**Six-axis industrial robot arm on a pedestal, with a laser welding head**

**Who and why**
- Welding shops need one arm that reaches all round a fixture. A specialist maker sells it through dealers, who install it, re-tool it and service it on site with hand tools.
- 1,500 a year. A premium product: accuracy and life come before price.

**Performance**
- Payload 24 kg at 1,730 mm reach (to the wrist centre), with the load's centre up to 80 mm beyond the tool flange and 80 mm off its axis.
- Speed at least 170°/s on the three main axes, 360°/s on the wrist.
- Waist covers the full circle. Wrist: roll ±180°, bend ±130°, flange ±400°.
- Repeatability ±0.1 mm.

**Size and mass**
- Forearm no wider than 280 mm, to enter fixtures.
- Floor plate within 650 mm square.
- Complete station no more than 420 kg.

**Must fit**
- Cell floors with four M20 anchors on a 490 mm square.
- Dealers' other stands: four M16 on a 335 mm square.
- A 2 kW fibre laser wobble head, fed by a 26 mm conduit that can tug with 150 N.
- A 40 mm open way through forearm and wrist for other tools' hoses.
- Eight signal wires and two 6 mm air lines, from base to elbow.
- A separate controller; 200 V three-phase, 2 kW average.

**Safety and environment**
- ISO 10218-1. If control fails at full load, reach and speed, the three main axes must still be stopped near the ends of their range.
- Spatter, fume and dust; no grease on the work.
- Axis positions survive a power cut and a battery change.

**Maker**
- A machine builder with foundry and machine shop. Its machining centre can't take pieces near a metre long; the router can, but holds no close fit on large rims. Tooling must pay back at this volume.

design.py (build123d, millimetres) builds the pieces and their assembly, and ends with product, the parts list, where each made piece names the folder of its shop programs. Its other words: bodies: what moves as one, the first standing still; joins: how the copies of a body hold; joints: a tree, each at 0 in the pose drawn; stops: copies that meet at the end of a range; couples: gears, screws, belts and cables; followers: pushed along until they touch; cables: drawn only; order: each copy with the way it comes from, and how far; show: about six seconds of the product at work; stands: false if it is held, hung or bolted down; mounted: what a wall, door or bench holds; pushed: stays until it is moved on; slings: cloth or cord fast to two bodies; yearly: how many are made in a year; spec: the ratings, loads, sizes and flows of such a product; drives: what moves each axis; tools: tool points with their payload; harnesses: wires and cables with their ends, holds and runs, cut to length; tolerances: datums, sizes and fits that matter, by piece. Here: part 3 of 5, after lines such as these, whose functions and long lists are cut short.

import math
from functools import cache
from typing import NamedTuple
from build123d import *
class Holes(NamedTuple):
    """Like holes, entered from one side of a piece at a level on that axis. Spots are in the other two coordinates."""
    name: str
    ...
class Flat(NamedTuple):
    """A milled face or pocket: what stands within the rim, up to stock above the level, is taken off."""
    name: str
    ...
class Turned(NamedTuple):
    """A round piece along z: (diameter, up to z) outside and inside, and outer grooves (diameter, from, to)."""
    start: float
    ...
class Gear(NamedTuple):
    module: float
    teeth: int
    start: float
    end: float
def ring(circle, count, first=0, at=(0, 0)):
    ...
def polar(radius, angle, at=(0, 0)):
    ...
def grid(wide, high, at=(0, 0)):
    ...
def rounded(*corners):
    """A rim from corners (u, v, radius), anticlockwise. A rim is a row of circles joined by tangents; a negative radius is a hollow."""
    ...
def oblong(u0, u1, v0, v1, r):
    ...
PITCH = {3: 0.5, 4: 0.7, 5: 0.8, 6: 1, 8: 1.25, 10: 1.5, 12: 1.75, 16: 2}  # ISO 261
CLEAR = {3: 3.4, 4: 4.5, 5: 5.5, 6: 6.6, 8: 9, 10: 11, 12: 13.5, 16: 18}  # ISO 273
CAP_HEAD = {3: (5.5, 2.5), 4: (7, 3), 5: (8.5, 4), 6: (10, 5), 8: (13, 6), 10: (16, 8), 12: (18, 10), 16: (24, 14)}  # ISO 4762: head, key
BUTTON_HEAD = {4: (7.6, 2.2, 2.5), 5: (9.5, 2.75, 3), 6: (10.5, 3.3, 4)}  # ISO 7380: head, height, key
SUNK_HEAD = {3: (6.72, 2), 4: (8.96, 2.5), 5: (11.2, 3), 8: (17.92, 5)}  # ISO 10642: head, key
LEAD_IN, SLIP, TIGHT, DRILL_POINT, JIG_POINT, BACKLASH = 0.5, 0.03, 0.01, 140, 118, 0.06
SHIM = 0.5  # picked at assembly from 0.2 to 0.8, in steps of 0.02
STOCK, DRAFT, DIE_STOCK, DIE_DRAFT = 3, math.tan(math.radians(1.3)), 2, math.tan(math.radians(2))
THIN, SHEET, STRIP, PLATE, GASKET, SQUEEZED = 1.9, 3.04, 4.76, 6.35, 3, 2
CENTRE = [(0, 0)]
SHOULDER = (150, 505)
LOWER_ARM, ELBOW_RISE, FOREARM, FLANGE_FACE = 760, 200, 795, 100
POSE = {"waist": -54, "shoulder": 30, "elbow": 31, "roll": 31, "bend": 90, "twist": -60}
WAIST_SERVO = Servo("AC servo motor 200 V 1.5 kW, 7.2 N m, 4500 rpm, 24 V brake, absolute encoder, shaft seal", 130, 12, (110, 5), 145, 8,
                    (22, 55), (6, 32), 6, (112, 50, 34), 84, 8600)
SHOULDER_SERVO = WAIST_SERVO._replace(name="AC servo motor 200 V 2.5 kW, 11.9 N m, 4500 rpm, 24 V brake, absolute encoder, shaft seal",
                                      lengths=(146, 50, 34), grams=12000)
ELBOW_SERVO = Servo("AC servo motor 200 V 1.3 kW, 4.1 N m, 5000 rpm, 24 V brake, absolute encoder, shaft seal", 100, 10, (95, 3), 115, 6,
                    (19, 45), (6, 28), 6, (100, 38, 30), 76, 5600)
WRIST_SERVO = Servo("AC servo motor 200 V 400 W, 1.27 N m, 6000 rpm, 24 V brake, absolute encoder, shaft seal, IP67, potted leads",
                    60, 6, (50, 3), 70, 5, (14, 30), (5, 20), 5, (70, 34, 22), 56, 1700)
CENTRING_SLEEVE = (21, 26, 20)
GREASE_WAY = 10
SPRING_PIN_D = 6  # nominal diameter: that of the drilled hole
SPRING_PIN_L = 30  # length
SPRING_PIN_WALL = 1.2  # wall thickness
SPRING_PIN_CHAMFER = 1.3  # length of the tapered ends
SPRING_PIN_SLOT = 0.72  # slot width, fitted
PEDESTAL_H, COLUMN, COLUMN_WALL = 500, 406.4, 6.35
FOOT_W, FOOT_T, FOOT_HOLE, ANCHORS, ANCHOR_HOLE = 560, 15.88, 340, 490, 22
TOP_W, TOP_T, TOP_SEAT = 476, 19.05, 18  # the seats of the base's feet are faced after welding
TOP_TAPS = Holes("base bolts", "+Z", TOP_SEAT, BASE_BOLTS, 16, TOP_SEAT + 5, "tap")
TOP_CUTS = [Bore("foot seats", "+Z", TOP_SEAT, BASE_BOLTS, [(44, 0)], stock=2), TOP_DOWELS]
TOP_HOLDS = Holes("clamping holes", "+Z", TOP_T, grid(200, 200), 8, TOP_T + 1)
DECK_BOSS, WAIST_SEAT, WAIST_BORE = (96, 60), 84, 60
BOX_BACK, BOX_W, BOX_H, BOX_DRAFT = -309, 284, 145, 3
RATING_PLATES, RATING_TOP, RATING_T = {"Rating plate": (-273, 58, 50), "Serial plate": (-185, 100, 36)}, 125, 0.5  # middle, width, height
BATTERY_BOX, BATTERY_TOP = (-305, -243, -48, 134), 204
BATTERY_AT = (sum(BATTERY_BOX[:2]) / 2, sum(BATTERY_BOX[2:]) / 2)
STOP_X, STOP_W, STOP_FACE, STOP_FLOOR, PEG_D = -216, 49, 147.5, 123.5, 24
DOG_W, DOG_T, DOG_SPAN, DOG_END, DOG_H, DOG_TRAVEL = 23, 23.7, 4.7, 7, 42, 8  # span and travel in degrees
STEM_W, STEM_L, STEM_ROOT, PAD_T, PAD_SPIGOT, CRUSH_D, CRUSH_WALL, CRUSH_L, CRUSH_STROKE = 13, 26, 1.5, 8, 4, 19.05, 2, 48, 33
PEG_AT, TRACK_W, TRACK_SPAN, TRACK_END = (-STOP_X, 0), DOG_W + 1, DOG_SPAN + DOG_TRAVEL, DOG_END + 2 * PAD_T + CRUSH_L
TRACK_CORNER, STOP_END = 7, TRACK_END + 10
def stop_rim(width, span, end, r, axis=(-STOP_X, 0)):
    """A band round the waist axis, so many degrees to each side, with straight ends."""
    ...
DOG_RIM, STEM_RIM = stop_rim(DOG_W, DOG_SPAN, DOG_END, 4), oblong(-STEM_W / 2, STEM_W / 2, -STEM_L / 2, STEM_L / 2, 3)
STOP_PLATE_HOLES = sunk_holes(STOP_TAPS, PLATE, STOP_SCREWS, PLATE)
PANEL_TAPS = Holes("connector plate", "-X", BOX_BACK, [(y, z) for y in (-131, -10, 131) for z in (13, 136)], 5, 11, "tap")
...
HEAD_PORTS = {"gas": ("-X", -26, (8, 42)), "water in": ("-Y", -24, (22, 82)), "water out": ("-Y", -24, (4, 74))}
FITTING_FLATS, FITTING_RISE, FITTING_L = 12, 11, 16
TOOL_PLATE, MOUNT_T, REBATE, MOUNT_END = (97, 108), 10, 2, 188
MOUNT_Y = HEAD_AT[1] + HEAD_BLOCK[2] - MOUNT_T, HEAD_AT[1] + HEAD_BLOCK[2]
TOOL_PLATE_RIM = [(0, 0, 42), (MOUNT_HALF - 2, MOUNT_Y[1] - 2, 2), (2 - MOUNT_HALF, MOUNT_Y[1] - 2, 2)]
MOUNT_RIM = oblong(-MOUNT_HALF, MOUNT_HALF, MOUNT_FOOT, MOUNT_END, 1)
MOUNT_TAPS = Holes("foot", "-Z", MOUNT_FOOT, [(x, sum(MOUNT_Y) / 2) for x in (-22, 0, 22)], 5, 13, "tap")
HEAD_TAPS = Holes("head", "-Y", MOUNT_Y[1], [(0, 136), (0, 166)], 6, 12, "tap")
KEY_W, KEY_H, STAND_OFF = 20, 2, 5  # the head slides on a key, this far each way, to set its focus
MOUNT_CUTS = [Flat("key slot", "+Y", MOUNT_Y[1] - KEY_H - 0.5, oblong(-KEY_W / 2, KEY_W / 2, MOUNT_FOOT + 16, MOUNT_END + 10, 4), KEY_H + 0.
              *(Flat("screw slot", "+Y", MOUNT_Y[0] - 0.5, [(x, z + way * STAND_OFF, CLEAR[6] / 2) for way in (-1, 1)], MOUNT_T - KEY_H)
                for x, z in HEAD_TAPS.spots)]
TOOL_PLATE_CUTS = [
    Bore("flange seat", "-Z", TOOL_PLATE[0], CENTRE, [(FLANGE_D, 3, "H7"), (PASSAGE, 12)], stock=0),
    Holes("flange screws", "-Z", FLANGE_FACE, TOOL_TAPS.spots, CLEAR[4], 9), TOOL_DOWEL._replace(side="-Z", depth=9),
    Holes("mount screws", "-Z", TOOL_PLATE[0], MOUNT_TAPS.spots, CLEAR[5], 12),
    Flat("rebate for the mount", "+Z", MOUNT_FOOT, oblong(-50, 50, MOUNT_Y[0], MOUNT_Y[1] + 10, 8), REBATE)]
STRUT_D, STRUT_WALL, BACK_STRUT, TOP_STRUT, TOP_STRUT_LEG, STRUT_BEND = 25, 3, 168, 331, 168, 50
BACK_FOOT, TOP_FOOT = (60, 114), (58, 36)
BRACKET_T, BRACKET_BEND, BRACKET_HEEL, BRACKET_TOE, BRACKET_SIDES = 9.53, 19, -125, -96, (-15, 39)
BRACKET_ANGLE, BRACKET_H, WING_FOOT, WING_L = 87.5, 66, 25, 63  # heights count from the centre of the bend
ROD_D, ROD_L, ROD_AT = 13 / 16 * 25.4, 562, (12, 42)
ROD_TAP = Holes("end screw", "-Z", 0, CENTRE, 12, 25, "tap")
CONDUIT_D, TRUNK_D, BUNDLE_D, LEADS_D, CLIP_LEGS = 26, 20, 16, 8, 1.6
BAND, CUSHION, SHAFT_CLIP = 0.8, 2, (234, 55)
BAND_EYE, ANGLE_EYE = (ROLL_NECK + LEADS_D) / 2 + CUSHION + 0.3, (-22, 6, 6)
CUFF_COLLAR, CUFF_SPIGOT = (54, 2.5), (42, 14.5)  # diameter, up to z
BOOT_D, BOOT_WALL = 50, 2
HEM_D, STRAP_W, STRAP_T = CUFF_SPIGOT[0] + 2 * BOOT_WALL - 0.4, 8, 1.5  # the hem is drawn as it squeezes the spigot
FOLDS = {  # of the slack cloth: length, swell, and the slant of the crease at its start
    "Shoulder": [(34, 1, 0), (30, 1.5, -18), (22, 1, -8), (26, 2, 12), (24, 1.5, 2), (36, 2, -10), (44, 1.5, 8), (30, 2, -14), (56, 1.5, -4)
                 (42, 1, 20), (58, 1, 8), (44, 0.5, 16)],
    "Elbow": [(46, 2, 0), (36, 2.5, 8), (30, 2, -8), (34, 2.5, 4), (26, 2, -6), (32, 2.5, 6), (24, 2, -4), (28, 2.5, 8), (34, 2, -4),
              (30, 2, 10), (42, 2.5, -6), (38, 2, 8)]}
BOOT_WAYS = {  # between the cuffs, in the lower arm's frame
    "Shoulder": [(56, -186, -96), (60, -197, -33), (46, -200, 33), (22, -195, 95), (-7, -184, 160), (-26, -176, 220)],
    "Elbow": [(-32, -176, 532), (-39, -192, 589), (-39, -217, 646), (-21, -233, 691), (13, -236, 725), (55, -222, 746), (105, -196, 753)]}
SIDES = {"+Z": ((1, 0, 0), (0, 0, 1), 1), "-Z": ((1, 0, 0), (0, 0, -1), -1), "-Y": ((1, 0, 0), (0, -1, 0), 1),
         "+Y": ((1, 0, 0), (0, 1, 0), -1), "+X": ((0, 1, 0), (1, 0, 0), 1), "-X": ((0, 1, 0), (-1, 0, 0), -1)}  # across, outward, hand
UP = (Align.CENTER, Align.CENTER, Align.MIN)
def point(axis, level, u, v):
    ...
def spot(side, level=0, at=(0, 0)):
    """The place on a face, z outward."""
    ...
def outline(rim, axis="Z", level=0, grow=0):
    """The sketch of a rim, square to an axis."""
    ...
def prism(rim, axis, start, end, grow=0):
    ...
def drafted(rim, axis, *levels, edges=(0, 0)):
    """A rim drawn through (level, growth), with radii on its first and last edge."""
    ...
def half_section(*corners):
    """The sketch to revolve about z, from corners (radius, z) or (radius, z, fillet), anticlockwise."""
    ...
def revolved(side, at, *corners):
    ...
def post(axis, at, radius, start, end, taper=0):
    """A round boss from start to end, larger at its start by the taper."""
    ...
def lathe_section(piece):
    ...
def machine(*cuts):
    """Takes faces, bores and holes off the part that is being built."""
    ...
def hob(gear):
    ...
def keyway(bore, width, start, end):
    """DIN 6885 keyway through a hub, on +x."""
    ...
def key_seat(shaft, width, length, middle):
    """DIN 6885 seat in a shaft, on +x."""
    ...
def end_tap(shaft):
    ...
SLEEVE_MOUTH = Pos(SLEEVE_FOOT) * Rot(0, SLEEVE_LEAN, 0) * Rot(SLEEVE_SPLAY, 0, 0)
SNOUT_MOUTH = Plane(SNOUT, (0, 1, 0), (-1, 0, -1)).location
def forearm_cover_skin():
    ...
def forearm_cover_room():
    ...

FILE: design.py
def cover_cuts(hand):
    spots = [(x, hand * y) for x, y in FORE_COVER_SPOTS]
    return [Flat("joint face", "-Z", 0, oblong(300, 858, -106, 106, 26), DIE_STOCK), Holes("screws", "-Z", 0, spots, CLEAR[4], FORE_COVER_H - 4)]


def make_bend_cover():
    with BuildPart() as cover:
        add(forearm_cover_skin())
        add(forearm_cover_room(), mode=Mode.SUBTRACT)
        machine(*cover_cuts(1))
    return cover.part


def make_twist_cover():
    with BuildPart() as cover:
        add(make_bend_cover())
        mirror(about=Plane.XZ, mode=Mode.REPLACE)
    return cover.part


@cache
def wrist_skin():
    with BuildPart() as skin:
        add(revolved("+X", (0, 0), (0, WRIST_BACK - 3), (40, WRIST_BACK, 4), (WRIST_R, 44, 12), (WRIST_R, 52),
                     (WRIST_MOUTH_R, 58), (WRIST_MOUTH_R, WRIST_FRONT + 2), (22, WRIST_FRONT + 5), (0, WRIST_FRONT + 5)))
        add(drafted([(0, 0, CHEEK_R), (36, 0, CHEEK_R - 4)], "Y", (-CHEEK[1] - 2, 0), (0, 1), edges=(3, 0)))
        add(drafted(GEAR_CASE_RIM, "Y", (0, 1.6), (GEAR_COVER[0] + 2, 0)))
        add(post("Y", TWIST_WHEEL, PINION_CORE[0], GEAR_COVER[0] + 3, PINION_CORE[1], DIE_DRAFT), mode=Mode.SUBTRACT)
    return skin.part


@cache
def wrist_room():
    with BuildPart() as room:
        add(prism(oblong(-60, WRIST_BACK, -CHEEK[0], CHEEK[0], 3), "Z", -62, 62))
        add(drafted(CHEEK_HOLLOW, "Y", (CHEEK[0] - 1, 0), (CHEEK_ROOF, -1.5), edges=(0, 4)))
        add(revolved("+X", (0, 0), (0, 10), (23, 10), (23, 25), (31, 25), (31, 48), (40, 48), (40, 64), (47, 64),
                     (47, WRIST_FRONT + 7), (0, WRIST_FRONT + 7)))
    return room.part


def make_wrist_body():
    with BuildPart() as wrist:
        add(wrist_skin())
        add(wrist_room(), mode=Mode.SUBTRACT)
        machine(*WRIST_CUTS)
    return wrist.part


@cache
def roll_housing_skin():
    outer, joint = -ROLL_MOTOR_FACE - DIE_STOCK, DIE_STOCK - PINION_FACE
    return drafted(ROLL_HOUSING_RIM, "Y", (outer, DIE_DRAFT * (outer - joint)), (joint, 0))


@cache
def roll_housing_room():
    floor = DIE_STOCK - GEAR_ROOF - 1
    with BuildPart() as room:
        add(drafted(ROLL_GEAR_ROOM, "Y", (floor, -DIE_STOCK - 0.5), (DIE_STOCK + 1 - PINION_FACE, -DIE_STOCK), edges=(2, 0)))
        add(post("Y", ROLL_MOTOR, 13, -ROLL_MOTOR_FACE - DIE_STOCK - 1, floor - 3, DIE_DRAFT))
    return room.part


def make_roll_housing():
    with BuildPart() as housing:
        add(roll_housing_skin())
        add(roll_housing_room(), mode=Mode.SUBTRACT)
        machine(*ROLL_HOUSING_CUTS)
    return housing.part


@cache
def gear_cover_skin():
    joint, outer = GEAR_COVER[0] - DIE_STOCK, GEAR_COVER[1] + DIE_STOCK
    return drafted(GEAR_CASE_RIM, "Y", (joint, DIE_DRAFT * (outer - joint)), (outer, 0))


def gear_cover_room():
    return post("Y", CENTRE[0], TRUNNION_SPIGOT / 2 - DIE_STOCK - 0.5, GEAR_COVER[1] + DIE_STOCK + 1, GEAR_COVER[0] - DIE_STOCK - 1, DIE_DRAFT)


def make_gear_cover():
    with BuildPart() as cover:
        add(gear_cover_skin())
        add(gear_cover_room(), mode=Mode.SUBTRACT)
        machine(*GEAR_COVER_CUTS)
    return cover.part


# ---- Milled pieces ----
def make_tool_plate():
    with BuildPart() as plate:
        extrude(outline(TOOL_PLATE_RIM, "Z", TOOL_PLATE[0]), TOOL_PLATE[1] - TOOL_PLATE[0], dir=(0, 0, 1))
        machine(*TOOL_PLATE_CUTS)
    return plate.part


def make_head_mount():
    with BuildPart() as mount:
        extrude(outline(MOUNT_RIM, "Y", MOUNT_Y[0]), MOUNT_T, dir=(0, 1, 0))
        machine(*MOUNT_CUTS, MOUNT_TAPS)
    return mount.part


def make_stop_dog():
    with BuildPart() as dog:
        extrude(outline(DOG_RIM), DOG_T, dir=(0, 0, 1))
        extrude(outline(STEM_RIM), DOG_H, dir=(0, 0, 1))
        fillet(dog.faces().filter_by(Plane.XY).sort_by(Axis.Z)[1].inner_wires()[0].edges(), STEM_ROOT)
    return dog.part


# ---- Turned pieces ----
ROLL_KEY = (*RING_KEY[:3], ROLL_CROSS + RING_KEY[3])
BEND_SHAFT_CUTS = [key_seat(*WAVE_KEY), key_seat(*PULLEY_KEY), end_tap(BEND_SHAFT)]
TWIST_SHAFT_CUTS = [key_seat(*PULLEY_KEY), end_tap(TWIST_SHAFT)]


def make_waist_tube():
    with BuildPart() as tube:
        revolve(lathe_section(WAIST_TUBE), Axis.Z)
    return tube.part


def make_shoulder_stop_pin():
    with BuildPart() as pin:
        revolve(lathe_section(STOP_PIN), Axis.Z)
        machine(PIN_TAP)
    return pin.part


def make_waist_gear():
    with BuildPart() as gear:
        revolve(lathe_section(WAIST_GEAR), Axis.Z)
        hob(WAIST_GEAR_TEETH)
        machine(WAIST_GEAR_HOLES)
    return gear.part


def keyed_gear(blank, teeth, key):
    with BuildPart() as gear:
        revolve(lathe_section(blank), Axis.Z)
        hob(teeth)
        keyway(blank.inside[0][0], key, blank.start, blank.inside[0][1])
    return gear.part


def make_waist_pinion():
    return keyed_gear(WAIST_PINION, WAIST_PINION_TEETH, WAIST_SERVO.key[0])


def make_roll_pinion():
    return keyed_gear(ROLL_PINION, ROLL_PINION_TEETH, WRIST_SERVO.key[0])


def make_spur_wheel():
    return keyed_gear(SPUR_WHEEL, WHEEL_TEETH, PINION_KEY[1])


def make_roll_shaft():
    with BuildPart() as shaft:
        revolve(lathe_section(ROLL_SHAFT), Axis.Z)
        machine(*ROLL_SHAFT_CUTS, key_seat(*ROLL_KEY))
    return shaft.part


def make_seal_ring():
    with BuildPart() as land:
        revolve(lathe_section(SEAL_RING), Axis.Z)
    return land.part


def make_pinion_keeper():
    with BuildPart() as keeper:
        revolve(lathe_section(PINION_KEEPER), Axis.Z)
        machine(KEEPER_HOLES)
    return keeper.part


def make_roll_retainer():
    with BuildPart() as retainer:
        revolve(lathe_section(ROLL_RETAINER), Axis.Z)
        machine(ROLL_RETAINER_HOLES)
    return retainer.part


def make_roll_cap():
    with BuildPart() as cap:
        revolve(lathe_section(ROLL_CAP), Axis.Z)
        machine(ROLL_CAP_HOLES)
    return cap.part


def make_bend_hub():
    with BuildPart() as hub:
        revolve(lathe_section(BEND_HUB), Axis.Z)
        machine(BEND_HUB_HOLES)
    return hub.part


def make_bend_spacer():
    with BuildPart() as spacer:
        revolve(lathe_section(BEND_SPACER), Axis.Z)
    return spacer.part


def make_bend_retainer():
    with BuildPart() as retainer:
        revolve(lathe_section(BEND_RETAINER), Axis.Z)
        machine(BEND_RETAINER_HOLES)
    return retainer.part


def make_clamp_ring():
    with BuildPart() as washer:
        revolve(lathe_section(CLAMP_RING), Axis.Z)
        machine(CLAMP_HOLES)
    return washer.part


def make_bend_shaft():
    with BuildPart() as shaft:
        revolve(lathe_section(BEND_SHAFT), Axis.Z)
        machine(*BEND_SHAFT_CUTS)
    return shaft.part


def make_bend_plate():
    with BuildPart() as plate:
        revolve(lathe_section(BEND_PLATE), Axis.Z)
        machine(BEND_PLATE_HOLES, BEND_PORTS, INPUT_KEEPER_TAPS)
    return plate.part


def make_trunnion():
    with BuildPart() as trunnion:
        revolve(lathe_section(TRUNNION), Axis.Z)
        machine(TRUNNION_HOLES)
    return trunnion.part


def make_twist_shaft():
    with BuildPart() as shaft:
        revolve(lathe_section(TWIST_SHAFT), Axis.Z)
        hob(TWIST_PINION_TEETH)
        machine(*TWIST_SHAFT_CUTS)
    return shaft.part


def make_tool_flange():
    with BuildPart() as flange:
        revolve(lathe_section(TOOL_FLANGE), Axis.Z)
        machine(TOOL_TAPS, TOOL_DOWEL, RING_HOLES)
    return flange.part


def make_twist_sleeve():
    with BuildPart() as sleeve:
        revolve(lathe_section(TWIST_SLEEVE), Axis.Z)
    return sleeve.part


def make_twist_retainer():
    with BuildPart() as retainer:
        revolve(lathe_section(TWIST_RETAINER), Axis.Z)
        machine(TWIST_RETAINER_HOLES)
    return retainer.part


# ---- Sheet, plate and tube ----
def pierce(spots, d):
    with Locations(*spots):
        Hole(d / 2)


def make_pedestal_foot():
    with BuildPart() as foot:
        with BuildSketch():
            RectangleRounded(FOOT_W, FOOT_W, 20)
            Circle(FOOT_HOLE / 2, mode=Mode.SUBTRACT)
            with GridLocations(ANCHORS, ANCHORS, 2, 2):
                Circle(ANCHOR_HOLE / 2, mode=Mode.SUBTRACT)
        extrude(amount=FOOT_T)
    return foot.part


COLUMN_H = PEDESTAL_H - FOOT_T - TOP_SEAT


def make_pedestal_column():
    with BuildPart() as column:
        with BuildSketch():
            RectangleRounded(COLUMN, COLUMN, 2 * COLUMN_WALL)
            RectangleRounded(COLUMN - 2 * COLUMN_WALL, COLUMN - 2 * COLUMN_WALL, COLUMN_WALL, mode=Mode.SUBTRACT)
        extrude(amount=COLUMN_H)
    return column.part


def make_pedestal_top():
    with BuildPart() as top:
        with BuildSketch():
            RectangleRounded(TOP_W, TOP_W, 6)
        extrude(amount=TOP_T)
        machine(TOP_HOLDS, *TOP_CUTS, TOP_TAPS)
    return top.part


def make_connector_plate():
    with BuildPart() as plate:
        extrude(outline(oblong(*PANEL_EDGE)), STRIP)
        with BuildSketch():
            with Locations(*((-y, z) for y, z in SOCKETS)):
                RectangleRounded(*SOCKET_CUT, 2)
        extrude(amount=STRIP, mode=Mode.SUBTRACT)
        pierce([(-y, z) for y, z in PANEL_TAPS.spots], CLEAR[5])
        machine(SOCKET_TAPS, BLANK_TAPS, EARTH_TAP, *PORT_TAPS)
    return plate.part


def gasket(edge, window, spots, hole, thickness=GASKET):
    with BuildPart() as frame:
        extrude(outline(oblong(*edge)), thickness)
        extrude(outline(oblong(*window)), thickness, mode=Mode.SUBTRACT)
        if spots:
            pierce(spots, hole)
    return frame.part


def make_floor_gasket():
    return gasket(*FLOOR_GASKET, FLOOR_FOAM)


def make_plate_gasket():
    return gasket(*PANEL_GASKET)


def make_lid_gasket():
    return gasket(*LID_GASKET)


def make_blanking_cover():
    with BuildPart() as cover:
        with BuildSketch():
            RectangleRounded(*BLANK[:2], 4)
        extrude(amount=STRIP)
        pierce([(x + BLANK_AT[0], y - BLANK_AT[1]) for x, y in BLANK_TAPS.spots], CLEAR[4])
    return cover.part


def make_battery_lid():
    with BuildPart() as lid:
        extrude(outline(oblong(*BATTERY_BOX, 6)), SHEET)
        pierce(LID_TAPS.spots, CLEAR[4])
        pierce([(x + BATTERY_AT[0], y + BATTERY_AT[1]) for x, y in BOARD_POSTS], STANDOFF_D)
    return lid.part


def make_stop_plate():
    with BuildPart() as plate:
        extrude(outline(stop_rim(STOP_W, TRACK_SPAN, STOP_END, 4)), PLATE, dir=(0, 0, 1))
        slot = stop_rim(STEM_W + 2 * STEM_ROOT + 0.5, TRACK_SPAN, STEM_L / 2 + CRUSH_STROKE + STOP_X * math.radians(DOG_SPAN), 4)
        add(prism(slot, "Z", 0, PLATE), mode=Mode.SUBTRACT)
        machine(STOP_PLATE_HOLES)
    return plate.part


def make_crush_tube():
    with BuildPart() as crush:
        Cylinder(CRUSH_D / 2, CRUSH_L, align=UP)
        Hole(CRUSH_D / 2 - CRUSH_WALL)
    return crush.part


def make_tray_cover():
    with BuildPart() as cover:
        extrude(outline(TRAY_COVER_RIM), THIN, dir=(0, 0, 1))
        pierce(TRAY_TAPS.spots, CLEAR[5])
    return cover.part


def make_arm_cover():
    with BuildPart() as cover:
        extrude(outline(ARM_COVER_RIM), THIN, dir=(0, 0, 1))
        pierce(ARM_COVER_TAPS.spots, CLEAR[5])
        machine(ARM_COVER_SPARES)
    return cover.part


def make_motor_plate():
    with BuildPart() as plate:
        extrude(outline(oblong(*MOTOR_PLATE, -30.5, 30.5, 7)), STRIP)
        Hole(WRIST_SERVO.spigot[0] / 2 + 0.15)
        with BuildSketch():  # the motor slides in these to tension its belt
            with Locations(*PLATE_SLOTS):
                SlotCenterToCenter(3, CLEAR[5])
        extrude(amount=STRIP, mode=Mode.SUBTRACT)
        machine(*MOTOR_PLATE_CUTS)
    return plate.part


def make_input_keeper():
    with BuildPart() as keeper:
        extrude(outline(INPUT_KEEPER_RIM), INPUT_KEEPER_T, dir=(0, 0, 1))
        pierce(CENTRE, 18)
        pierce(INPUT_KEEPER_TAPS.spots, CLEAR[4])
    return keeper.part


def strut_foot(size, spots):
    with BuildPart() as foot:
        with BuildSketch():
            RectangleRounded(*size, 4)
        extrude(amount=PLATE)
        pierce(spots, CLEAR[6])
    return foot.part


def make_rear_strut_foot():
    return strut_foot(BACK_FOOT, [(y, z - BACK_STRUT_Z) for y, z in BACK_STRUT_TAPS.spots])


def make_top_strut_foot():
    return strut_foot(TOP_FOOT, [(x - TOP_STRUT_X, y) for x, y in TOP_STRUT_TAPS.spots])


def make_rear_strut():
    with BuildPart() as strut:
        Cylinder(STRUT_D / 2, BACK_STRUT, align=UP)
        Hole(STRUT_D / 2 - STRUT_WALL)
    return strut.part


def make_top_strut():
    with BuildPart() as strut:
        with BuildLine(Plane.XZ) as path:
            FilletPolyline((0, 0), (0, TOP_STRUT), (TOP_STRUT_LEG, TOP_STRUT), radius=STRUT_BEND)
        with BuildSketch():
            Circle(STRUT_D / 2)
            Circle(STRUT_D / 2 - STRUT_WALL, mode=Mode.SUBTRACT)
        sweep(path=path.line)
    return strut.part


def make_turret_strut():
    with BuildPart() as strut:
        Cylinder(ROD_D / 2, ROD_L, align=UP)
        machine(ROD_TAP)
    return strut.part


BRACKET_HOLES = Holes("foot", "+Z", BRACKET_TAPS.level + BRACKET_T, BRACKET_TAPS.spots, CLEAR[8], BRACKET_T + 1)
BRACKET_LEG = Pos(BRACKET_HEEL, 0, BRACKET_TAPS.level + BRACKET_T + BRACKET_BEND) * Rot(0, BRACKET_ANGLE - 90, 0)


def make_strut_bracket():
    (near, far), under, inner, outer = BRACKET_SIDES, BRACKET_TAPS.level, BRACKET_BEND, BRACKET_BEND + BRACKET_T
    setback = math.tan(math.radians(BRACKET_ANGLE / 2))
    top = [tuple((BRACKET_LEG * Pos(-r, 0, BRACKET_H)).position)[::2] for r in (inner, outer)]
    angle = rounded((BRACKET_HEEL - outer * setback, under, outer), (BRACKET_TOE, under, 0), (BRACKET_TOE, under + BRACKET_T, 0),
                    (BRACKET_HEEL - inner * setback, under + BRACKET_T, inner), (*top[0], 0), (*top[1], 0))
    wing = rounded((-outer, far - 1, 0), (-inner, far - 1, 0), (-inner, far + inner, inner), (WING_L, far + inner, 0),
                   (WING_L, far + outer, 0), (-outer, far + outer, outer))
    with BuildPart() as bracket:
        extrude(outline(angle, "Y", near), far - near, dir=(0, 1, 0))
        add(prism(wing, "Z", WING_FOOT, BRACKET_H).moved(BRACKET_LEG))
        add(post("X", ROD_AT, CLEAR[12] / 2, -outer - 1, 0).moved(BRACKET_LEG), mode=Mode.SUBTRACT)
        machine(BRACKET_HOLES)
    return bracket.part


def make_battery_board():
    with BuildPart() as board:
        Box(*BOARD, BOARD_T, align=UP)
        pierce(BOARD_POSTS, 3.2)
        pierce([(x + u, y + v) for x, y in CELLS for u, v in HOLDER_HOLES], 2.6)
    return board.part


# ---- Bought parts ----
def tube(outside, bore, start, end):
    return half_section((bore / 2, start), (outside / 2, start), (outside / 2, end), (bore / 2, end))


def hexagon(flats, start, end):
    return prism([(*at, 0) for at in ring(flats / math.cos(math.pi / 6), 6)], "Z", start, end)

def make_ring(bore, outside, width):
    with BuildPart() as washer:
        revolve(tube(outside, bore, 0, width), Axis.Z)
    return washer.part


def make_cap_screw(d, length):
    head, key = CAP_HEAD[d]
    with BuildPart() as screw:
        revolve(half_section((0, -length), (0.4 * d, -length), (d / 2, 0.1 * d - length), (d / 2, 0), (head / 2, 0), (head / 2, 0.9 * d),
                             (head / 2 - 0.1 * d, d), (0, d)), Axis.Z)
        add(hexagon(key, 0.45 * d, d), mode=Mode.SUBTRACT)
    return screw.part


def make_button_screw(d, length):
    head, height, key = BUTTON_HEAD[d]
    with BuildPart() as screw:
        revolve(half_section((0, -length), (0.4 * d, -length), (d / 2, 0.1 * d - length), (d / 2, 0), (head / 2, 0),
                             (head / 2, 0.15 * height), (0.33 * head, height, 1.5), (0, height)), Axis.Z)
        add(hexagon(key, 0.4 * height, height), mode=Mode.SUBTRACT)
    return screw.part


def make_sunk_screw(d, length):
    head, key = SUNK_HEAD[d]
    with BuildPart() as screw:
        revolve(half_section((0, -length), (0.4 * d, -length), (d / 2, 0.1 * d - length), (d / 2, (d - head) / 2), (head / 2, 0), (0, 0)), Axis.Z)
        add(hexagon(key, -0.44 * d, 0), mode=Mode.SUBTRACT)
    return screw.part


def make_lock_nut():
    with BuildPart() as nut:
        revolve(lathe_section(Turned(0, [(NUT_D, NUT_T)], [(PINION_BEARING[0], NUT_T)])), Axis.Z)
        with PolarLocations(NUT_D / 2, 4):
            Box(4, TAB_W, NUT_T, align=UP, mode=Mode.SUBTRACT)
    return nut.part


def make_tab_washer():
    """Its inner tab lies in the pinion's slot; one of the outer tabs is folded into a slot of the nut."""
    (body, tips), half = TAB_WASHER, TAB_W / 2 - 0.1
    with BuildPart() as washer:
        revolve(tube(body, PINION_BEARING[0] + 0.1, 0, TAB_T), Axis.Z)
        extrude(outline(oblong(-body / 2 + 1, -TAB_TIP, -half, half, 0)), TAB_T)
        tab = prism(oblong(body / 2 - 1, tips / 2, -half, half, 0), "Z", 0, TAB_T)
        add([tab.rotate(Axis.Z, angle) for angle in range(40, 360, 40)])
        fold = NUT_D / 2 - 1.8
        add(prism(rounded((body / 2 - 1, 0, 0), (fold + TAB_T, 0, TAB_T), (fold + TAB_T, NUT_T, 0), (fold, NUT_T, 0), (fold, TAB_T, 0),
                          (body / 2 - 1, TAB_T, 0)), "Y", -half, half))
    return washer.part


USER_NOSE, USER_BACK, AIR_BACK = (4, 14), -18, -14


def make_user_socket():
    with BuildPart() as through:
        revolve(lathe_section(Turned(USER_BACK, [(12, -8), (PORT_TAPS[0].d, 1), (12, USER_NOSE[1])])), Axis.Z)
        add(hexagon(20, 0, USER_NOSE[0]))
    return through.part


def make_port_cap(d, height):
    with BuildPart() as cap:
        revolve(lathe_section(Turned(0, [(d, height)])), Axis.Z)
        Cylinder(6, USER_NOSE[1] - USER_NOSE[0] + 1, align=UP, mode=Mode.SUBTRACT)
    return cap.part


def make_air_fitting():
    with BuildPart() as fitting:
        revolve(lathe_section(Turned(AIR_BACK, [(11.5, -6), (PORT_TAPS[1].d, 1)])), Axis.Z)
        add(hexagon(17, 0, AIR_PORT.level))
        Hole(2)
        machine(AIR_PORT)
    return fitting.part


def make_centring_sleeve():
    bore, d, length = CENTRING_SLEEVE
    with BuildPart() as sleeve:
        revolve(lathe_section(Turned(-length / 2, [(d + 2 * TIGHT, length / 2)], [(bore, length / 2)])), Axis.Z)
    return sleeve.part


def make_rating_plate(wide, high):
    with BuildPart() as plate:
        extrude(outline(oblong(-wide / 2, wide / 2, -high, 0, 2)), RATING_T, dir=(0, 0, 1))
    return plate.part


def make_stop_pad():
    """Its steel back lies on z = 0, with a spigot for the tube."""
    half = TRACK_W / 2 - 0.1
    with BuildPart() as pad:
        side = rounded((-half, -PAD_T, TRACK_CORNER), (half, -PAD_T, TRACK_CORNER), (half, 0, 0), (-half, 0, 0))
        extrude(outline(side, "Y", -DOG_T / 2), DOG_T, dir=(0, 1, 0))
        revolve(lathe_section(Turned(-1, [(CRUSH_D - 2 * CRUSH_WALL, PAD_SPIGOT)])), Axis.Z)
    return pad.part


def make_screw_plug(d, length, collar, height, key):
    with BuildPart() as plug:
        revolve(lathe_section(Turned(-length, [(d, 0), (collar, height)])), Axis.Z)
        add(hexagon(key, height - 5, height), mode=Mode.SUBTRACT)
    return plug.part


def make_dowel(d, length):
    with BuildPart() as pin:
        revolve(lathe_section(Turned(0, [(d, length)])), Axis.Z)
    return pin.part


def make_spring_pin_pin():
    with BuildPart() as pin:
        with Locations((0, 0, -SPRING_PIN_L / 2)):
            Cylinder(SPRING_PIN_D / 2, SPRING_PIN_L)
            chamfer(pin.edges().filter_by(GeomType.CIRCLE), SPRING_PIN_CHAMFER, 0.5 * SPRING_PIN_WALL)
            Cylinder(SPRING_PIN_D / 2 - SPRING_PIN_WALL, SPRING_PIN_L, mode=Mode.SUBTRACT)
        with Locations((0, -SPRING_PIN_D / 2, -SPRING_PIN_L / 2)):
            Box(SPRING_PIN_SLOT, SPRING_PIN_D, SPRING_PIN_L, mode=Mode.SUBTRACT)
    return pin.part


def make_standoff():
    with BuildPart() as standoff:
        Cylinder(STANDOFF_D / 2, STANDOFF_L, align=UP)
        machine(STANDOFF_TAP)
    return standoff.part


def key_on(shaft, width, length, middle):
    seat = key_seat(shaft, width, length, middle)
    return prism(seat.rim, "X", seat.level, seat.level + width)


def make_key(shaft, width, length):
    with BuildPart() as key:
        add(key_on(shaft, width, length, 0))
    return key.part


def raceway(bore, outside, width):
    """The inner ring's shoulder, and its groove: diameter, from, to."""
    shoulder = bore + 0.32 * (outside - bore)
    return shoulder, (shoulder - 0.08 * (outside - bore), 0.25 * width, 0.75 * width)


def make_inner_ring(bore, outside, width):
    shoulder, groove = raceway(bore, outside, width)
    with BuildPart() as inner:
        revolve(lathe_section(Turned(0, [(shoulder, width)], [(bore, width)], [groove])), Axis.Z)
    return inner.part


def make_outer_ring(bore, outside, width):
    """With its rolling elements, cage and shields."""
    race, (shoulder, (groove, start, end)) = outside - 0.32 * (outside - bore), raceway(bore, outside, width)
    with BuildPart() as outer:
        revolve(lathe_section(Turned(0, [(outside, width)], [(race, 0.4), (shoulder + 0.1, width - 0.4), (race, width)])), Axis.Z)
        revolve(tube(race, groove + 0.1, start + 0.05, end - 0.05), Axis.Z)
    return outer.part


def make_lip_seal(shaft, outside, width):
    """DIN 3760 A, the air side on z = 0."""
    shape = [(0.25, 0), (0.93, 0), (1, 0.1), (1, 0.9), (0.93, 1), (0.72, 1), (0.72, 0.28), (0.42, 0.28), (0.36, 0.55), (0.45, 0.7),
             (0.4, 0.95), (0.23, 0.95), (0, 0.72), (0.22, 0.28)]
    with BuildPart() as seal:
        revolve(half_section(*(((shaft + a * (outside - shaft)) / 2, b * width) for a, b in shape)), Axis.Z)
    return seal.part


def make_o_ring(bore, cord):
    with BuildPart() as seal:
        Torus((bore + cord) / 2, cord / 2)
    return seal.part


def make_circlip(bore, outside, width, gap):
    with BuildPart() as clip:
        revolve(tube(outside, bore, 0, width), Axis.Z, 360 - gap)
    return clip.part


def make_bush(bore, outside, length, collar):
    with BuildPart() as bush:
        revolve(half_section((bore / 2, -length, bool(bore)), (outside / 2, -length, 1), (outside / 2, 0), (collar / 2, 0),
                             (collar / 2, 2.5, 1.5), (bore / 2, 2.5, bool(bore))), Axis.Z)
    return bush.part


def make_cuff():
    """Its bore grips the wires, and a boot is strapped onto its spigot."""
    with BuildPart() as cuff:
        revolve(lathe_section(Turned(-CUFF_L, [(CUFF_D, 0), CUFF_COLLAR, CUFF_SPIGOT], [(BUNDLE_D, CUFF_SPIGOT[1])])), Axis.Z)
    return cuff.part


def boot_hoops(joint):
    """Place and radius of each hoop along a boot: a crease and the swell of a fold in turn."""
    first, last = (Plane(ARM.inverse() * place * at(CUFF_SPIGOT[1])) for _, place in CUFFS[joint])
    way = Edge.make_spline([first.origin, *map(Vector, BOOT_WAYS[joint]), last.origin], [first.z_dir, -last.z_dir])
    lengths, swells, slants = zip(*FOLDS[joint])
    creases = [(sum(lengths[:k]) / sum(lengths), BOOT_D / 2 - 1, slant) for k, slant in enumerate(slants)][1:]
    creases = [(0, HEM_D / 2, 0), *creases, (1, HEM_D / 2, 0)]
    rows = creases[:1]
    for start, end, swell in zip(creases, creases[1:], swells):
        part, r, slant = ((a + b) / 2 for a, b in zip(start, end))
        rows += [(part, r + swell, slant), end]
    return [(Plane(way @ part, (way % part).cross(Vector(0, 1, 0)), way % part).location * Rot(0, slant, 0), r) for part, r, slant in rows]


def make_boot(joint):
    hoops, hem = boot_hoops(joint), CUFF_SPIGOT[1] - CUFF_COLLAR[1]
    hoops = [(hoops[0][0] * at(-hem), HEM_D / 2), *hoops, (hoops[-1][0] * at(hem), HEM_D / 2)]
    outside, inside = ([Wire.make_circle(r - wall).moved(place) for place, r in hoops] for wall in (0, BOOT_WALL))
    with BuildPart() as boot:
        cloth = [Shell.make_loft(stretch).face() for rings in (outside, inside)
                 for stretch in (rings[:2], *(rings[k:k + 3] for k in range(1, len(rings) - 2, 2)), rings[-2:])]
        add(Solid(Shell([*cloth, *(Face(outside[k], [inside[k]]) for k in (0, -1))])))
        with Locations(hoops[0][0] * at(hem / 2), hoops[-1][0] * at(-hem / 2)):
            add(make_ring(HEM_D - BOOT_WALL, HEM_D + 2 * STRAP_T, STRAP_W).moved(at(-STRAP_W / 2)))
    return boot.part


def make_buffer(d, length, screw):
    with BuildPart() as buffer:
        revolve(lathe_section(Turned(0, [(d, length)], [(screw + 0.5, length - screw), (CAP_HEAD[screw][0] + 1, length)])), Axis.Z)
    return buffer.part


def clip_eye(d):
    """Where a P-clip holds its bundle, from its screw."""
    return -(d / 2 + 7.5), 0, d / 2 + 2.3


def make_p_clip(d):
    # drawn closed, as its screw holds it
    x, _, z = clip_eye(d)
    with BuildPart() as clip:
        extrude(outline(rounded((x, -6, 0), (6, -6, 4), (6, 6, 4), (x, 6, 0))), CLIP_LEGS)
        add(post("Y", (x, z), z - 0.1, -7, 7))
        add(post("Y", (x, z), d / 2, -7, 7), mode=Mode.SUBTRACT)
        Hole(2.65)
    return clip.part


def make_band_clip():
    with BuildPart() as clip:
        revolve(tube(ROLL_NECK + 2 * BAND, ROLL_NECK, -4.5, 4.5), Axis.Z)
        add(post("Y", (BAND_EYE, 0), LEADS_D / 2 + CUSHION, -5, 5))
        add(post("Y", (BAND_EYE, 0), LEADS_D / 2, -5, 5), mode=Mode.SUBTRACT)
    return clip.part


LINER, LINER_WALL = (ROLL_COLLAR - 3, BAY[0] + 1), 0.6


def make_lead_liner():
    """A round tube that the slot presses oval."""
    with BuildPart() as liner:
        add(prism(LEAD_SLOT, "Z", *LINER))
        add(prism(LEAD_SLOT, "Z", *LINER, -LINER_WALL), mode=Mode.SUBTRACT)
    return liner.part


def make_angle_clip():
    x, y, z = ANGLE_EYE
    with BuildPart() as clip:  # drawn closed
        extrude(outline([(x, y, 6), (0, 0, 6)]), CLIP_LEGS, dir=(0, 0, 1))
        add(post("Z", (x, y), LEADS_D / 2 + CUSHION, 0, 2 * z))
        pierce([(x, y)], LEADS_D)
        Hole(2.65)
    return clip.part


def conduit_eye(d):
    return (d + CONDUIT_D) / 2 + 3


def make_conduit_clip(d, angle):
    with BuildPart() as clip:  # both bands are drawn closed, without their ratchets
        revolve(tube(d + 4, d, -6, 6), Axis.Z)
        add(Solid.revolve(tube(CONDUIT_D + 5, CONDUIT_D + 0.5, -6, 6), 360, Axis.Z).moved(Pos(conduit_eye(d), 0, 0) * Rot(-angle, 0, 0)))
    return clip.part


def octagon(servo):
    half = servo.square / 2
    cut = (servo.circle / 2 - CAP_HEAD[servo.bolt][0] / 2 - 2) * math.sqrt(2) - half
    return rounded(*((u, v, 3) for u, v in ((cut, -half), (half, -cut), (half, cut), (cut, half), (-cut, half), (-half, cut), (-half, -cut),
                                            (-cut, -half))))


def motor_sockets(servo):
    """Mouth and way out of the power socket and of the encoder socket."""
    stator, brake, encoder = servo.lengths
    if servo is WRIST_SERVO:
        return ((-5, servo.square / 2 + 5.5, 16 - stator), (0, 0, 1)), ((10, servo.square / 2 + 5.5, -stator - brake - 3), (0, 0, 1))
    return ((0, servo.square / 2 + 20, 26 - stator), (0, 1, 0)), ((0, servo.cap / 2 + 14, -stator - brake - encoder / 2), (0, 1, 0))


def socket(servo, mouth, out, d, wide):
    """A round socket of diameter d, or on the small motors the potted outlet of a lead so wide."""
    (x, y, z), half = mouth, wide / 2 + 0.15
    if out[2]:
        add(prism(oblong(x - half - 1.4, x + half + 1.4, y - 14, y + 5, 1), "Z", z - 14, z))
    else:
        add(post("Y", (x, z), d / 2, y - 22, y))


def make_motor(servo):
    """Flange, front bearing, stator and power socket."""
    half, stator = servo.square / 2, servo.lengths[0]
    with BuildPart() as motor:
        extrude(outline(oblong(-half, half, -half, half, half / 5)), -servo.plate)
        extrude(outline(octagon(servo), grow=-0.2), -stator)
        revolve(lathe_section(Turned(-1, [(servo.spigot[0] - SLIP, servo.spigot[1])])), Axis.Z)
        socket(servo, *motor_sockets(servo)[0], 23, 9.9)
        pierce(ring(servo.circle, 4, 45), CLEAR[servo.bolt])
        Hole(servo.shaft[0] / 2 + 2.05)
        add(post("Z", (0, 0), half / 2 + 0.5, -stator, -servo.plate - 4), mode=Mode.SUBTRACT)
    return motor.part


def make_brake(servo):
    stator, brake, _ = servo.lengths
    with BuildPart() as case:
        extrude(outline(octagon(servo), "Z", -stator, -0.2), -brake)
        chamfer(case.edges().group_by(Axis.Z)[0], 1.5)
        add(post("Z", (0, 0), servo.shaft[0] / 2 + 0.05, -stator - brake, -stator), mode=Mode.SUBTRACT)
        add(post("Z", (0, 0), servo.square / 3 + 0.5, -stator - 7, -stator), mode=Mode.SUBTRACT)
    return case.part


def make_encoder(servo):
    front, back = -sum(servo.lengths[:2]), -sum(servo.lengths)
    with BuildPart() as cap:
        revolve(half_section((0, back), (servo.cap / 2, back, 5), (servo.cap / 2, front), (0, front)), Axis.Z)
        socket(servo, *motor_sockets(servo)[1], 12, 12.9)
        add(post("Z", (0, 0), 19, front - 12, front), mode=Mode.SUBTRACT)
    return cap.part


def shaft_tap(servo):
    return Holes("end screw", "+Z", servo.shaft[1], CENTRE, servo.end_thread, 3 * servo.end_thread, "tap")


def make_rotor(servo):
    """Shaft with its key, magnets, brake disc and code disc."""
    (d, end), (stator, brake, _) = servo.shaft, servo.lengths
    back = -stator - brake
    steps = [(34, back - 4), (d, -stator - 6), (2 * servo.square / 3, -stator - 1), (d, 4 - stator), (servo.square / 2, -servo.plate - 4.1),
             (d + 4, servo.spigot[1] + 1), (d, end)]
    with BuildPart() as rotor:
        revolve(lathe_section(Turned(back - 6, steps)), Axis.Z)
        add(key_on(d, *servo.key, end - 2 - servo.key[1] / 2))
        machine(shaft_tap(servo))
    return rotor.part


def seal_groove(unit):
    middle = unit.flange[2] + 6
    return unit.body - 3.2, middle - 1.35, middle + 1.35


def make_reducer_case(unit):
    """Pin ring with the main bearings' outer races."""
    d, front, back = unit.flange
    with BuildPart() as case:
        revolve(lathe_section(Turned(7, [(unit.body - 1, front), (d, back), (unit.body - SLIP, unit.length)],
                                     [(unit.carrier + 0.1, unit.length)], [seal_groove(unit)])), Axis.Z)
        pierce(ring(unit.circle, unit.screws), CLEAR[unit.bolt])
        if unit.dowels:
            pierce(unit.dowels, SPRING_PIN_D)
    return case.part


def make_reducer_carrier(unit, taps):
    """Output carrier with its cranks and lobed discs."""
    with BuildPart() as carrier:
        revolve(lathe_section(Turned(0, [(unit.carrier - SLIP, unit.length)], unit.hollow)), Axis.Z)
        machine(taps)
        if unit.grease_ways:
            pierce(unit.grease_ways, GREASE_WAY)
    return carrier.part


def make_waist_input():
    face = WAIST_GEAR_TAPS.level
    with BuildPart() as sleeve:
        revolve(lathe_section(Turned(40.1, [(96.9, 47.9), (90.9, 73), (110, face), (WAIST_GEAR.inside[0][0] - SLIP, face + 6)],
                                     [(66, face + 6)])), Axis.Z)
        machine(WAIST_GEAR_TAPS)
    return sleeve.part


def make_input_gear(servo, sleeve, length):
    """The reducer's sun gear, on the motor's shaft."""
    (d, end), shoulder = servo.shaft, servo.spigot[1] + 1
    with BuildPart() as gear:
        revolve(lathe_section(Turned(shoulder, [(sleeve, length - 20), (22.5, length)], [(d, end + 1), (CLEAR[6], length)])), Axis.Z)
        hob(Gear(1.25, 16, length - 16, length))
        keyway(d, servo.key[0], shoulder, end)
    return gear.part


def hypoid_teeth():
    add([Solid.make_box(15, 1.6, 4).moved(Rot(0, 0, 180 * k / HYPOID_RATIO) * Pos(37.5, 0, HYPOID_FACE) * Rot(0, 0, 35) * Pos(-7.5, -0.8, -2))
         for k in range(2 * HYPOID_RATIO)], mode=Mode.SUBTRACT)


def make_hypoid_ring():
    """Its ground hub is the tail seal's land."""
    with BuildPart() as gear:
        revolve(lathe_section(Turned(HYPOID_FACE, [(HYPOID_D, ROLL_RING_BACK - TAIL_SEAL[2] - 1), (TAIL_SEAL[0], ROLL_RING_BACK)],
                                     [(HYPOID_BORE, HYPOID_HUB), (RING_KEY[0] - RING_PRESS, ROLL_RING_BACK)])), Axis.Z)
        hypoid_teeth()
        keyway(*RING_KEY[:2], HYPOID_HUB, ROLL_RING_BACK)
    return gear.part


def make_twist_ring():
    """Nothing stands above the teeth's roots, so that the cutter runs out; a spigot at its back enters the bearing."""
    back = TWIST_RING_BACK - SHIM
    with BuildPart() as gear:
        revolve(lathe_section(Turned(HYPOID_FACE, [(HYPOID_D, back - 1), (78, back), (FLANGE_D - TIGHT, RING_SPIGOT)],
                                     [(HYPOID_BORE, HYPOID_HUB), SLEEVE_SEAT, (PASSAGE, RING_SPIGOT)])), Axis.Z)
        hypoid_teeth()
        machine(RING_TAPS)
    return gear.part


PINION_THREAD = (WHEEL_TEETH.end - 0.5, WHEEL_TEETH.end + TAB_T + NUT_T + 0.5)  # M12 x 1


def make_hypoid_pinion():
    near, r, end = PINION_SEATS[0], PINION_BEARING[0] / 2, PINION_THREAD[1]
    with BuildPart() as pinion:
        revolve(half_section((0, 29), (6.2, 29), (HYPOID_FACE - 0.1, 41), (9, 41.5), (9, near), (r + TIGHT / 2, near),
                             (r + TIGHT / 2, PINION_SEATS[2] - 0.5), (r, PINION_SEATS[2]), (r, end - 0.5), (r - 0.5, end), (0, end)), Axis.Z)
        machine(key_seat(*PINION_KEY),
                Flat("tab slot", "-X", 0.1 - TAB_TIP, [(0, PINION_THREAD[0], TAB_W / 2), (0, end, TAB_W / 2)], r - TAB_TIP))
    return pinion.part


def make_circular_spline():
    with BuildPart() as spline:
        revolve(lathe_section(Turned(0, [(SPLINE_D, SPLINE_W)], [(SPLINE_PITCH_D + 0.1, SPLINE_W)])), Axis.Z)
        pierce(ring(SPLINE_CIRCLE, 12), CLEAR[4])
    return spline.part


def make_flexspline():
    r, low = SPLINE_PITCH_D / 2 - 0.2, FLEX_FACE - SPLINE_SEAT
    with BuildPart() as cup:
        revolve(half_section((10, low), (20, low), (20, low + 0.4), (r, low + 0.4, 3), (r, SPLINE_W), (r - 1.1, SPLINE_W),
                             (r - 1.1, low + 1.2, 2.2), (20, low + 1.2), (20, low + FLEX_BOSS), (10, low + FLEX_BOSS)), Axis.Z)
        pierce(BEND_HUB_HOLES.spots, CLEAR[6])
    return cup.part


def make_wave_generator():
    with BuildPart() as cam:
        revolve(lathe_section(Turned(0, [(0.95 * SPLINE_PITCH_D, SPLINE_W - 0.3), (25, WAVE_HUB)], [(WAVE_KEY[0], WAVE_HUB)])), Axis.Z)
        revolve(tube(55.6, 48.4, SPLINE_W / 2, SPLINE_W), Axis.Z, mode=Mode.SUBTRACT)
        with Locations((0, 0, SPLINE_W / 2)):
            with PolarLocations(26, 23):
                Sphere(2.2)
        keyway(*WAVE_KEY[:2], 0, WAVE_HUB)
    return cam.part


PULLEY_R = PULLEY_TEETH * BELT_PITCH / math.tau


def make_pulley(bore, key, hub, start):
    """HTD 5M, flanged, the belt's middle on z = 0."""
    rim, seat = 2 * (PULLEY_R - 0.572), SHAFT_END - BELT_Y
    with BuildPart() as pulley:
        revolve(lathe_section(Turned(start, [(hub, -6), (36, -5), (rim, 5), (36, 6)], [(bore, seat), (21, 6)])), Axis.Z)
        with BuildSketch(Plane.XY.offset(-5)):
            with PolarLocations(rim / 2, PULLEY_TEETH, 180 / PULLEY_TEETH):
                RectangleRounded(4.4, 3.4, 1.2)
        extrude(amount=10, mode=Mode.SUBTRACT)
        keyway(bore, key, start, seat)
    return pulley.part


def make_belt(span):
    half = span + math.pi * PULLEY_R

    def on_loop(s, out):
        way, s = (1, s) if s < half else (-1, s - half)
        x, y = (s - span / 2, PULLEY_R + out) if s < span else polar(PULLEY_R + out, 90 - math.degrees((s - span) / PULLEY_R),
                                                                     (span / 2, 0))
        return span / 2 + way * x, way * y

    teeth = [on_loop((k + 0.5) * BELT_PITCH + along, out) for k in range(round(2 * half / BELT_PITCH))
             for along, out in ((-1.6, -0.55), (-0.7, -2.5), (0.7, -2.5), (1.6, -0.55))]
    with BuildPart() as belt:
        back = outline([(0, 0, PULLEY_R + 1.17), (span, 0, PULLEY_R + 1.17)]).outer_wire()
        extrude(Face(back, [Wire.make_polygon(teeth)]).moved(Pos(0, 0, -BELT_W / 2)), BELT_W, dir=(0, 0, 1))
    return belt.part


def lever_studs(at):
    reach = SOCKET_W / 2 + LEVER_T
    return [post("X", (way * at[0], at[1]), LEVER_STUD / 2, -reach, reach) for way in (-1, 1)]


def make_socket_lever():
    """A stirrup that swings on the housing's studs and snaps over those of the hood; drawn with open eyes, to be pushed on."""
    reach, r = SOCKET_W / 2 + LEVER_T, LEVER_STUD / 2
    with BuildPart() as lever:
        add(prism([(*LEVER_PIVOT, 5), (39, 30, 2), (39, 40, 2), (*LEVER_HOOK, 6)], "X", -reach, reach))
        extrude(outline(oblong(-SOCKET_W / 2, SOCKET_W / 2, 0, HOOD_L / 2 + 1, 0)), HOOD_H, mode=Mode.SUBTRACT)
        for y, z in (LEVER_PIVOT, LEVER_HOOK):
            add(prism([(y, z, r), (y - 10, z, r + LEAD_IN)], "X", -reach, reach), mode=Mode.SUBTRACT)
    return lever.part


def make_base_socket():
    with BuildPart() as housing:
        extrude(outline(oblong(-SOCKET_W / 2, SOCKET_W / 2, -SOCKET_L / 2, SOCKET_L / 2, 5)), 4)
        extrude(outline(oblong(-SOCKET_W / 2, SOCKET_W / 2, -HOOD_L / 2, HOOD_L / 2, 6)), SOCKET_H)
        extrude(outline(INSERT_RIM), -SOCKET_BACK)
        add(prism(INSERT_RIM, "Z", SOCKET_H - INSERT_DEPTH, SOCKET_H), mode=Mode.SUBTRACT)
        add(lever_studs(LEVER_PIVOT))
        pierce(grid(*SOCKET_SCREWS), CLEAR[4])
    return housing.part


def make_cable_plug():
    top = SOCKET_H + HOOD_H
    with BuildPart() as hood:
        side = rounded((-HOOD_L / 2, SOCKET_H, 0), (HOOD_L / 2, SOCKET_H, 0), (HOOD_L / 2 - 2, top, 20), (2 - HOOD_L / 2, top, 12))
        extrude(outline(side, "X", -SOCKET_W / 2), SOCKET_W, dir=(1, 0, 0))
        fillet([e for e in hood.edges() if abs(e.center().X) > 1 and e.center().Z > SOCKET_H + 1], 5)
        add(prism(INSERT_RIM, "Z", SOCKET_H - INSERT_DEPTH, SOCKET_H + 1))
        add(lever_studs(LEVER_HOOK))
        add(hexagon(33, top - 4, top + 9))
        revolve(half_section((0, top), (15, top), (15, top + HOOD_GLAND, 5), (0, top + HOOD_GLAND)), Axis.Z)
        add(hexagon(32, top + 13, top + 22))
    return hood.part


BLOCK_TAPS = HEAD_TAPS._replace(level=HEAD_BLOCK[2] - KEY_H, spots=[(x - HEAD_AT[0], z) for x, z in HEAD_TAPS.spots])
FITTING_TAPS = [Holes(name, side, level, [where], 5, 5, "tap") for name, (side, level, where) in HEAD_PORTS.items()]


def make_head_block():
    """The lens block with its cover glass drawer, and the wobble mirror's housing behind it."""
    key = oblong(-HEAD_AT[0] - KEY_W / 2 + SLIP, -HEAD_AT[0] + KEY_W / 2 - SLIP, BLOCK_Z[0] + 16, BLOCK_Z[1] - 12, 4)
    with BuildPart() as block:
        extrude(outline(oblong(*HEAD_BLOCK, 2), "Z", BLOCK_Z[0]), BLOCK_Z[1] - BLOCK_Z[0], dir=(0, 0, 1))
        chamfer(block.edges().filter_by(Plane.XY), 1)
        add(drafted(HEAD_BODY, "Z", (BODY_BACK, 0), (BLOCK_Z[0] + 16, 0), edges=(4, 4)))
        add(prism(key, "Y", BLOCK_TAPS.level, HEAD_BLOCK[2]))
        add(prism(oblong(*DRAWER, *DRAWER_Z, 3), "X", HEAD_BLOCK[1], HEAD_BLOCK[1] + 5))
        machine(BLOCK_TAPS, *FITTING_TAPS)
        Hole(HEAD_BEAM / 2)
    return block.part


def make_head_cone():
    with BuildPart() as cone:
        revolve(half_section((HEAD_BEAM / 2, BLOCK_Z[1]), (CONE_D / 2, BLOCK_Z[1]), (CONE_D / 2, CONE_Z), (8, HEAD_TIP - NOZZLE_L),
                             (HEAD_BEAM / 2, HEAD_TIP - NOZZLE_L)), Axis.Z)
        add(prism([(0, 0, CONE_D / 2 + 2), (*CAMERA_AT, 7)], "Z", CONE_Z - 10, CONE_Z - 2))  # the camera's arm
        add(post("Z", CAMERA_AT, 4, CONE_Z - 2, CAMERA_Z[0]))
        Hole(HEAD_BEAM / 2)
    return cone.part


def make_head_nozzle():
    root = HEAD_TIP - NOZZLE_L
    with BuildPart() as nozzle:
        revolve(half_section((HEAD_BEAM / 2, root), (8, root), (7, HEAD_TIP - 10), (3, HEAD_TIP), (2, HEAD_TIP)), Axis.Z)
    return nozzle.part


def make_head_camera():
    (back, front), r = CAMERA_Z, CAMERA_D / 2
    with BuildPart() as camera:
        add(revolved("+Z", CAMERA_AT, (0, back), (r, back, 5), (r, front, 4), (r - 8, front), (r - 8, front - 3), (0, front - 3)))
    return camera.part


def make_head_collimator():
    """The lens barrel, and the fibre's socket with its fluted lock ring."""
    lock = HEAD_TAIL + 10, HEAD_TAIL + 32
    with BuildPart() as barrel:
        revolve(lathe_section(Turned(HEAD_TAIL, [(34, lock[0]), (HEAD_BARREL - 4, lock[1]), (40, lock[1] + 6), (HEAD_BARREL, BODY_BACK - 8),
                                                 (HEAD_BARREL - 4, BODY_BACK)])), Axis.Z)
        add([post("Z", flute, 2, *lock) for flute in ring(HEAD_BARREL - 2, 16)], mode=Mode.SUBTRACT)
    return barrel.part


def make_head_fitting():
    """A push-in elbow on an M5 stud; the hose leaves along x."""
    with BuildPart() as fitting:
        add(hexagon(FITTING_FLATS, 0, 4))
        revolve(lathe_section(Turned(-4, [(5, 1), (10, FITTING_RISE + 6)])), Axis.Z)
        add(revolved("+X", (0, FITTING_RISE), (0, 0), (4.5, 0), (4.5, 5), (6, 6), (6, FITTING_L - 3), (4.5, FITTING_L - 3), (4.5, FITTING_L - 1.5),
                     (6, FITTING_L - 1.5), (6, FITTING_L), (3, FITTING_L), (3, 7), (0, 7)))
    return fitting.part


# ---- Where each link stands ----
TURRET = Pos(0, 0, PEDESTAL_H)
BASE = TURRET * Rot(0, 0, -POSE["waist"])
ARM = TURRET * Pos(SHOULDER[0], 0, SHOULDER[1]) * Rot(0, POSE["shoulder"], 0)
CASING = ARM * Pos(0, 0, LOWER_ARM) * Rot(0, POSE["elbow"], 0)
FORE = CASING * Pos(0, 0, ELBOW_RISE) * Rot(POSE["roll"], 0, 0)
WRIST = FORE * Pos(FOREARM, 0, 0) * Rot(0, POSE["bend"], 0)
FLANGE = WRIST * spot("+X") * Rot(0, 0, POSE["twist"])


def at(z, turn=0):
    return Pos(0, 0, z) * Rot(0, 0, turn)


OVER = Rot(180, 0, 0)
PANEL = BASE * spot("-X", BOX_BACK) * at(SQUEEZED, 180)

BOARD_PLACE = BASE * spot("-Z", BATTERY_TOP + SQUEEZED + SHEET - STANDOFF_L, BATTERY_AT)
WAIST_AXIS, SHOULDER_AXIS, ELBOW_AXIS = TURRET * at(WAIST_SEAT), TURRET * spot("+Y", SHOULDER_CARRIER, SHOULDER), CASING * spot("+Y",
        ELBOW_CARRIER)
BARREL_AXIS, SHAFT_AXIS, WRIST_AXIS = CASING * spot("+X", 0, ROLL_AXIS), FORE * spot("+X"), WRIST * spot("+X")
NEAR_TINE, FAR_TINE, HUB_AXIS = FORE * spot("-Y", 0, BEND_AXIS), FORE * spot("+Y", 0, BEND_AXIS), WRIST * spot("-Y")
BELT_SLOPE = {axis: way * math.degrees(math.asin(MOTOR_Z / BELT_SPAN[axis])) for axis, (_, way) in DRIVE_SIDE.items()}
MOTORS = {  # motor, the body that carries it, its flange, turn of its sockets, turn of its key
    "waist": (WAIST_SERVO, "turret", TURRET * spot("-Z", WAIST_MOTOR_FACE, WAIST_MOTOR), 90,
              180 - WAIST_MOTOR_ANGLE - 180 / WAIST_PINION_TEETH.teeth),
    "shoulder": (SHOULDER_SERVO, "turret", TURRET * spot("-Y", RING_Y[1], SHOULDER), 90, 0),
    "elbow": (ELBOW_SERVO, "casing", CASING * spot("-Y", NECK_FACE), -90, 0),
    "roll": (WRIST_SERVO, "casing", CASING * spot("+Y", -ROLL_MOTOR_FACE, ROLL_MOTOR), 180, 90),
    **{axis: (WRIST_SERVO, "forearm", FORE * spot(side, way * MOTOR_FACE, FORE_MOTOR[axis]), -90 * way, BELT_SLOPE[axis])
       for axis, (side, way) in DRIVE_SIDE.items()}}
STATOR = {axis: face * at(0, sockets) for axis, (_, _, face, sockets, _) in MOTORS.items()}
ROTOR = {axis: face * at(0, key) for axis, (_, _, face, _, key) in MOTORS.items()}
INPUT = {"bend": NEAR_TINE * at(0, BELT_SLOPE["bend"]), "twist": FAR_TINE * at(0, BELT_SLOPE["twist"])}
TWIST_MESH = math.degrees(math.atan2(HYPOID_OFFSET, TWIST_CROSS))
WHEEL_TURN = (180 - (BELT_SLOPE["twist"] - POSE["bend"] - TWIST_MESH) * TWIST_PINION_TEETH.teeth) / WHEEL_TEETH.teeth
PINION = {"roll": CASING * spot("-Y", 0, ROLL_WHEEL) * at(0, -90),
          "twist": WRIST * spot("+Y", 0, TWIST_WHEEL) * at(0, TWIST_MESH + 180 + WHEEL_TURN)}
CLIPS = [(body, frame * spot(taps.side, taps.level, taps.spots[k]) * at(0, turn)) for body, frame, taps, k, turn in (
    ("base", BASE, BASE_CLIP_TAP, 0, -90), ("turret", TURRET, TRAY_CLIP_TAPS, 0, -90), ("turret", TURRET, TRAY_CLIP_TAPS, 1, 90),
    ("arm", ARM, ARM_GRIP_TAPS, 0, 180), ("arm", ARM, ARM_GRIP_TAPS, 1, 180), ("casing", CASING * Pos(0, -CLIP_POST[2], 0), SNOUT_CLIP_TAP, 0, 135),
    ("arm", ARM, ARM_CLIP_TAPS, 0, 180), ("arm", ARM, ARM_CLIP_TAPS, 1, 180),
    ("casing", CASING, BOX_CLIP_TAP, 0, 0), ("forearm", FORE, BAY_CLIP_TAP, 0, -55))]
ARM_CUFFS = [("arm", place * Pos(clip_eye(CUFF_D)) * Rot(way * 90, 0, 0) * at(CUFF_L / 2)) for (_, place), way in zip(CLIPS[6:8], (-1, 1))]
CUFFS = {"Shoulder": [("turret", TURRET * SLEEVE_MOUTH), ARM_CUFFS[0]], "Elbow": [ARM_CUFFS[1], ("casing", CASING * SNOUT_MOUTH * at(0.8))]}
REAR_STRUT_FOOT, TOP_STRUT_FOOT = CASING * spot("-X", CASING_BACK, (0, BACK_STRUT_Z)), CASING * spot("+Z", TOP_PAD, (TOP_STRUT_X, 0))
TURRET_STRUT_FOOT = TURRET * BRACKET_LEG * spot("-X", -BRACKET_BEND - BRACKET_T, ROD_AT)
HEAD = FLANGE * Pos(*HEAD_AT)
HEAD_FITTINGS = {name: HEAD * Plane(point(side, level, *where), (0, 0, -1), SIDES[side][1]).location
                 for name, (side, level, where) in HEAD_PORTS.items()}

# ---- Parts list ----
BLUE, GREY, BLACK, YELLOW = "#2c4da8 paint", "#9c9f98 paint", "black paint", "#c8931a paint"
IRON, DUCTILE, CAST_ALLOY, ALLOY = "cast iron", "ductile iron", "aluminium A356", "aluminium 6061-T6"
MILD, STRUCTURAL, GEAR_STEEL, SHAFT_STEEL = "mild steel S235", "structural steel S355", "case-hardening steel 16MnCr5", "alloy steel 42CrMo4"
PARTS = {}


def on(body, *places):
    return [(body, place) for place in places]


def over(body, frame, holes, grip=0):
    """A place over each hole, lifted by what the screw grips."""
    return on(body, *(frame * spot(holes.side, holes.level, where) * at(grip) for where in holes.spots))


def made(name, make, material, finish, places):
    PARTS[name] = (make, ()), {"folder": name.lower().replace(" ", "_"), "material": material, "finish": finish}, places


def bought(name, sold_as, shape, places, material=None, finish=None, **more):
    PARTS[name] = (shape[0], shape[1:]), {"bought": sold_as, **({"material": material} if material else {}),
                                          **({"finish": finish} if finish else {}), **more}, places


def tapped(holes, spots=None):
    ends = [[list((spot(holes.side, holes.level, where) * at(z)).position) for z in (0, -holes.depth)] for where in spots or holes.spots]
    return [{"male": False, "d": holes.d, "pitch": PITCH[holes.d], "from": a, "to": b} for a, b in ends]


# Screws are class 12.9 and go in with medium thread locker. Plugs, and the joint faces of gear rooms and covers, get liquid sealant.
def screws(name, d, length, places, finish="blackened steel"):
    bought(name, f"ISO4762 M{d}x{length}", (make_cap_screw, d, length), places, finish=finish)


def button_screws(name, d, length, places, finish="blackened steel"):
    bought(name, f"ISO7380 M{d}x{length}", (make_button_screw, d, length), places, finish=finish)
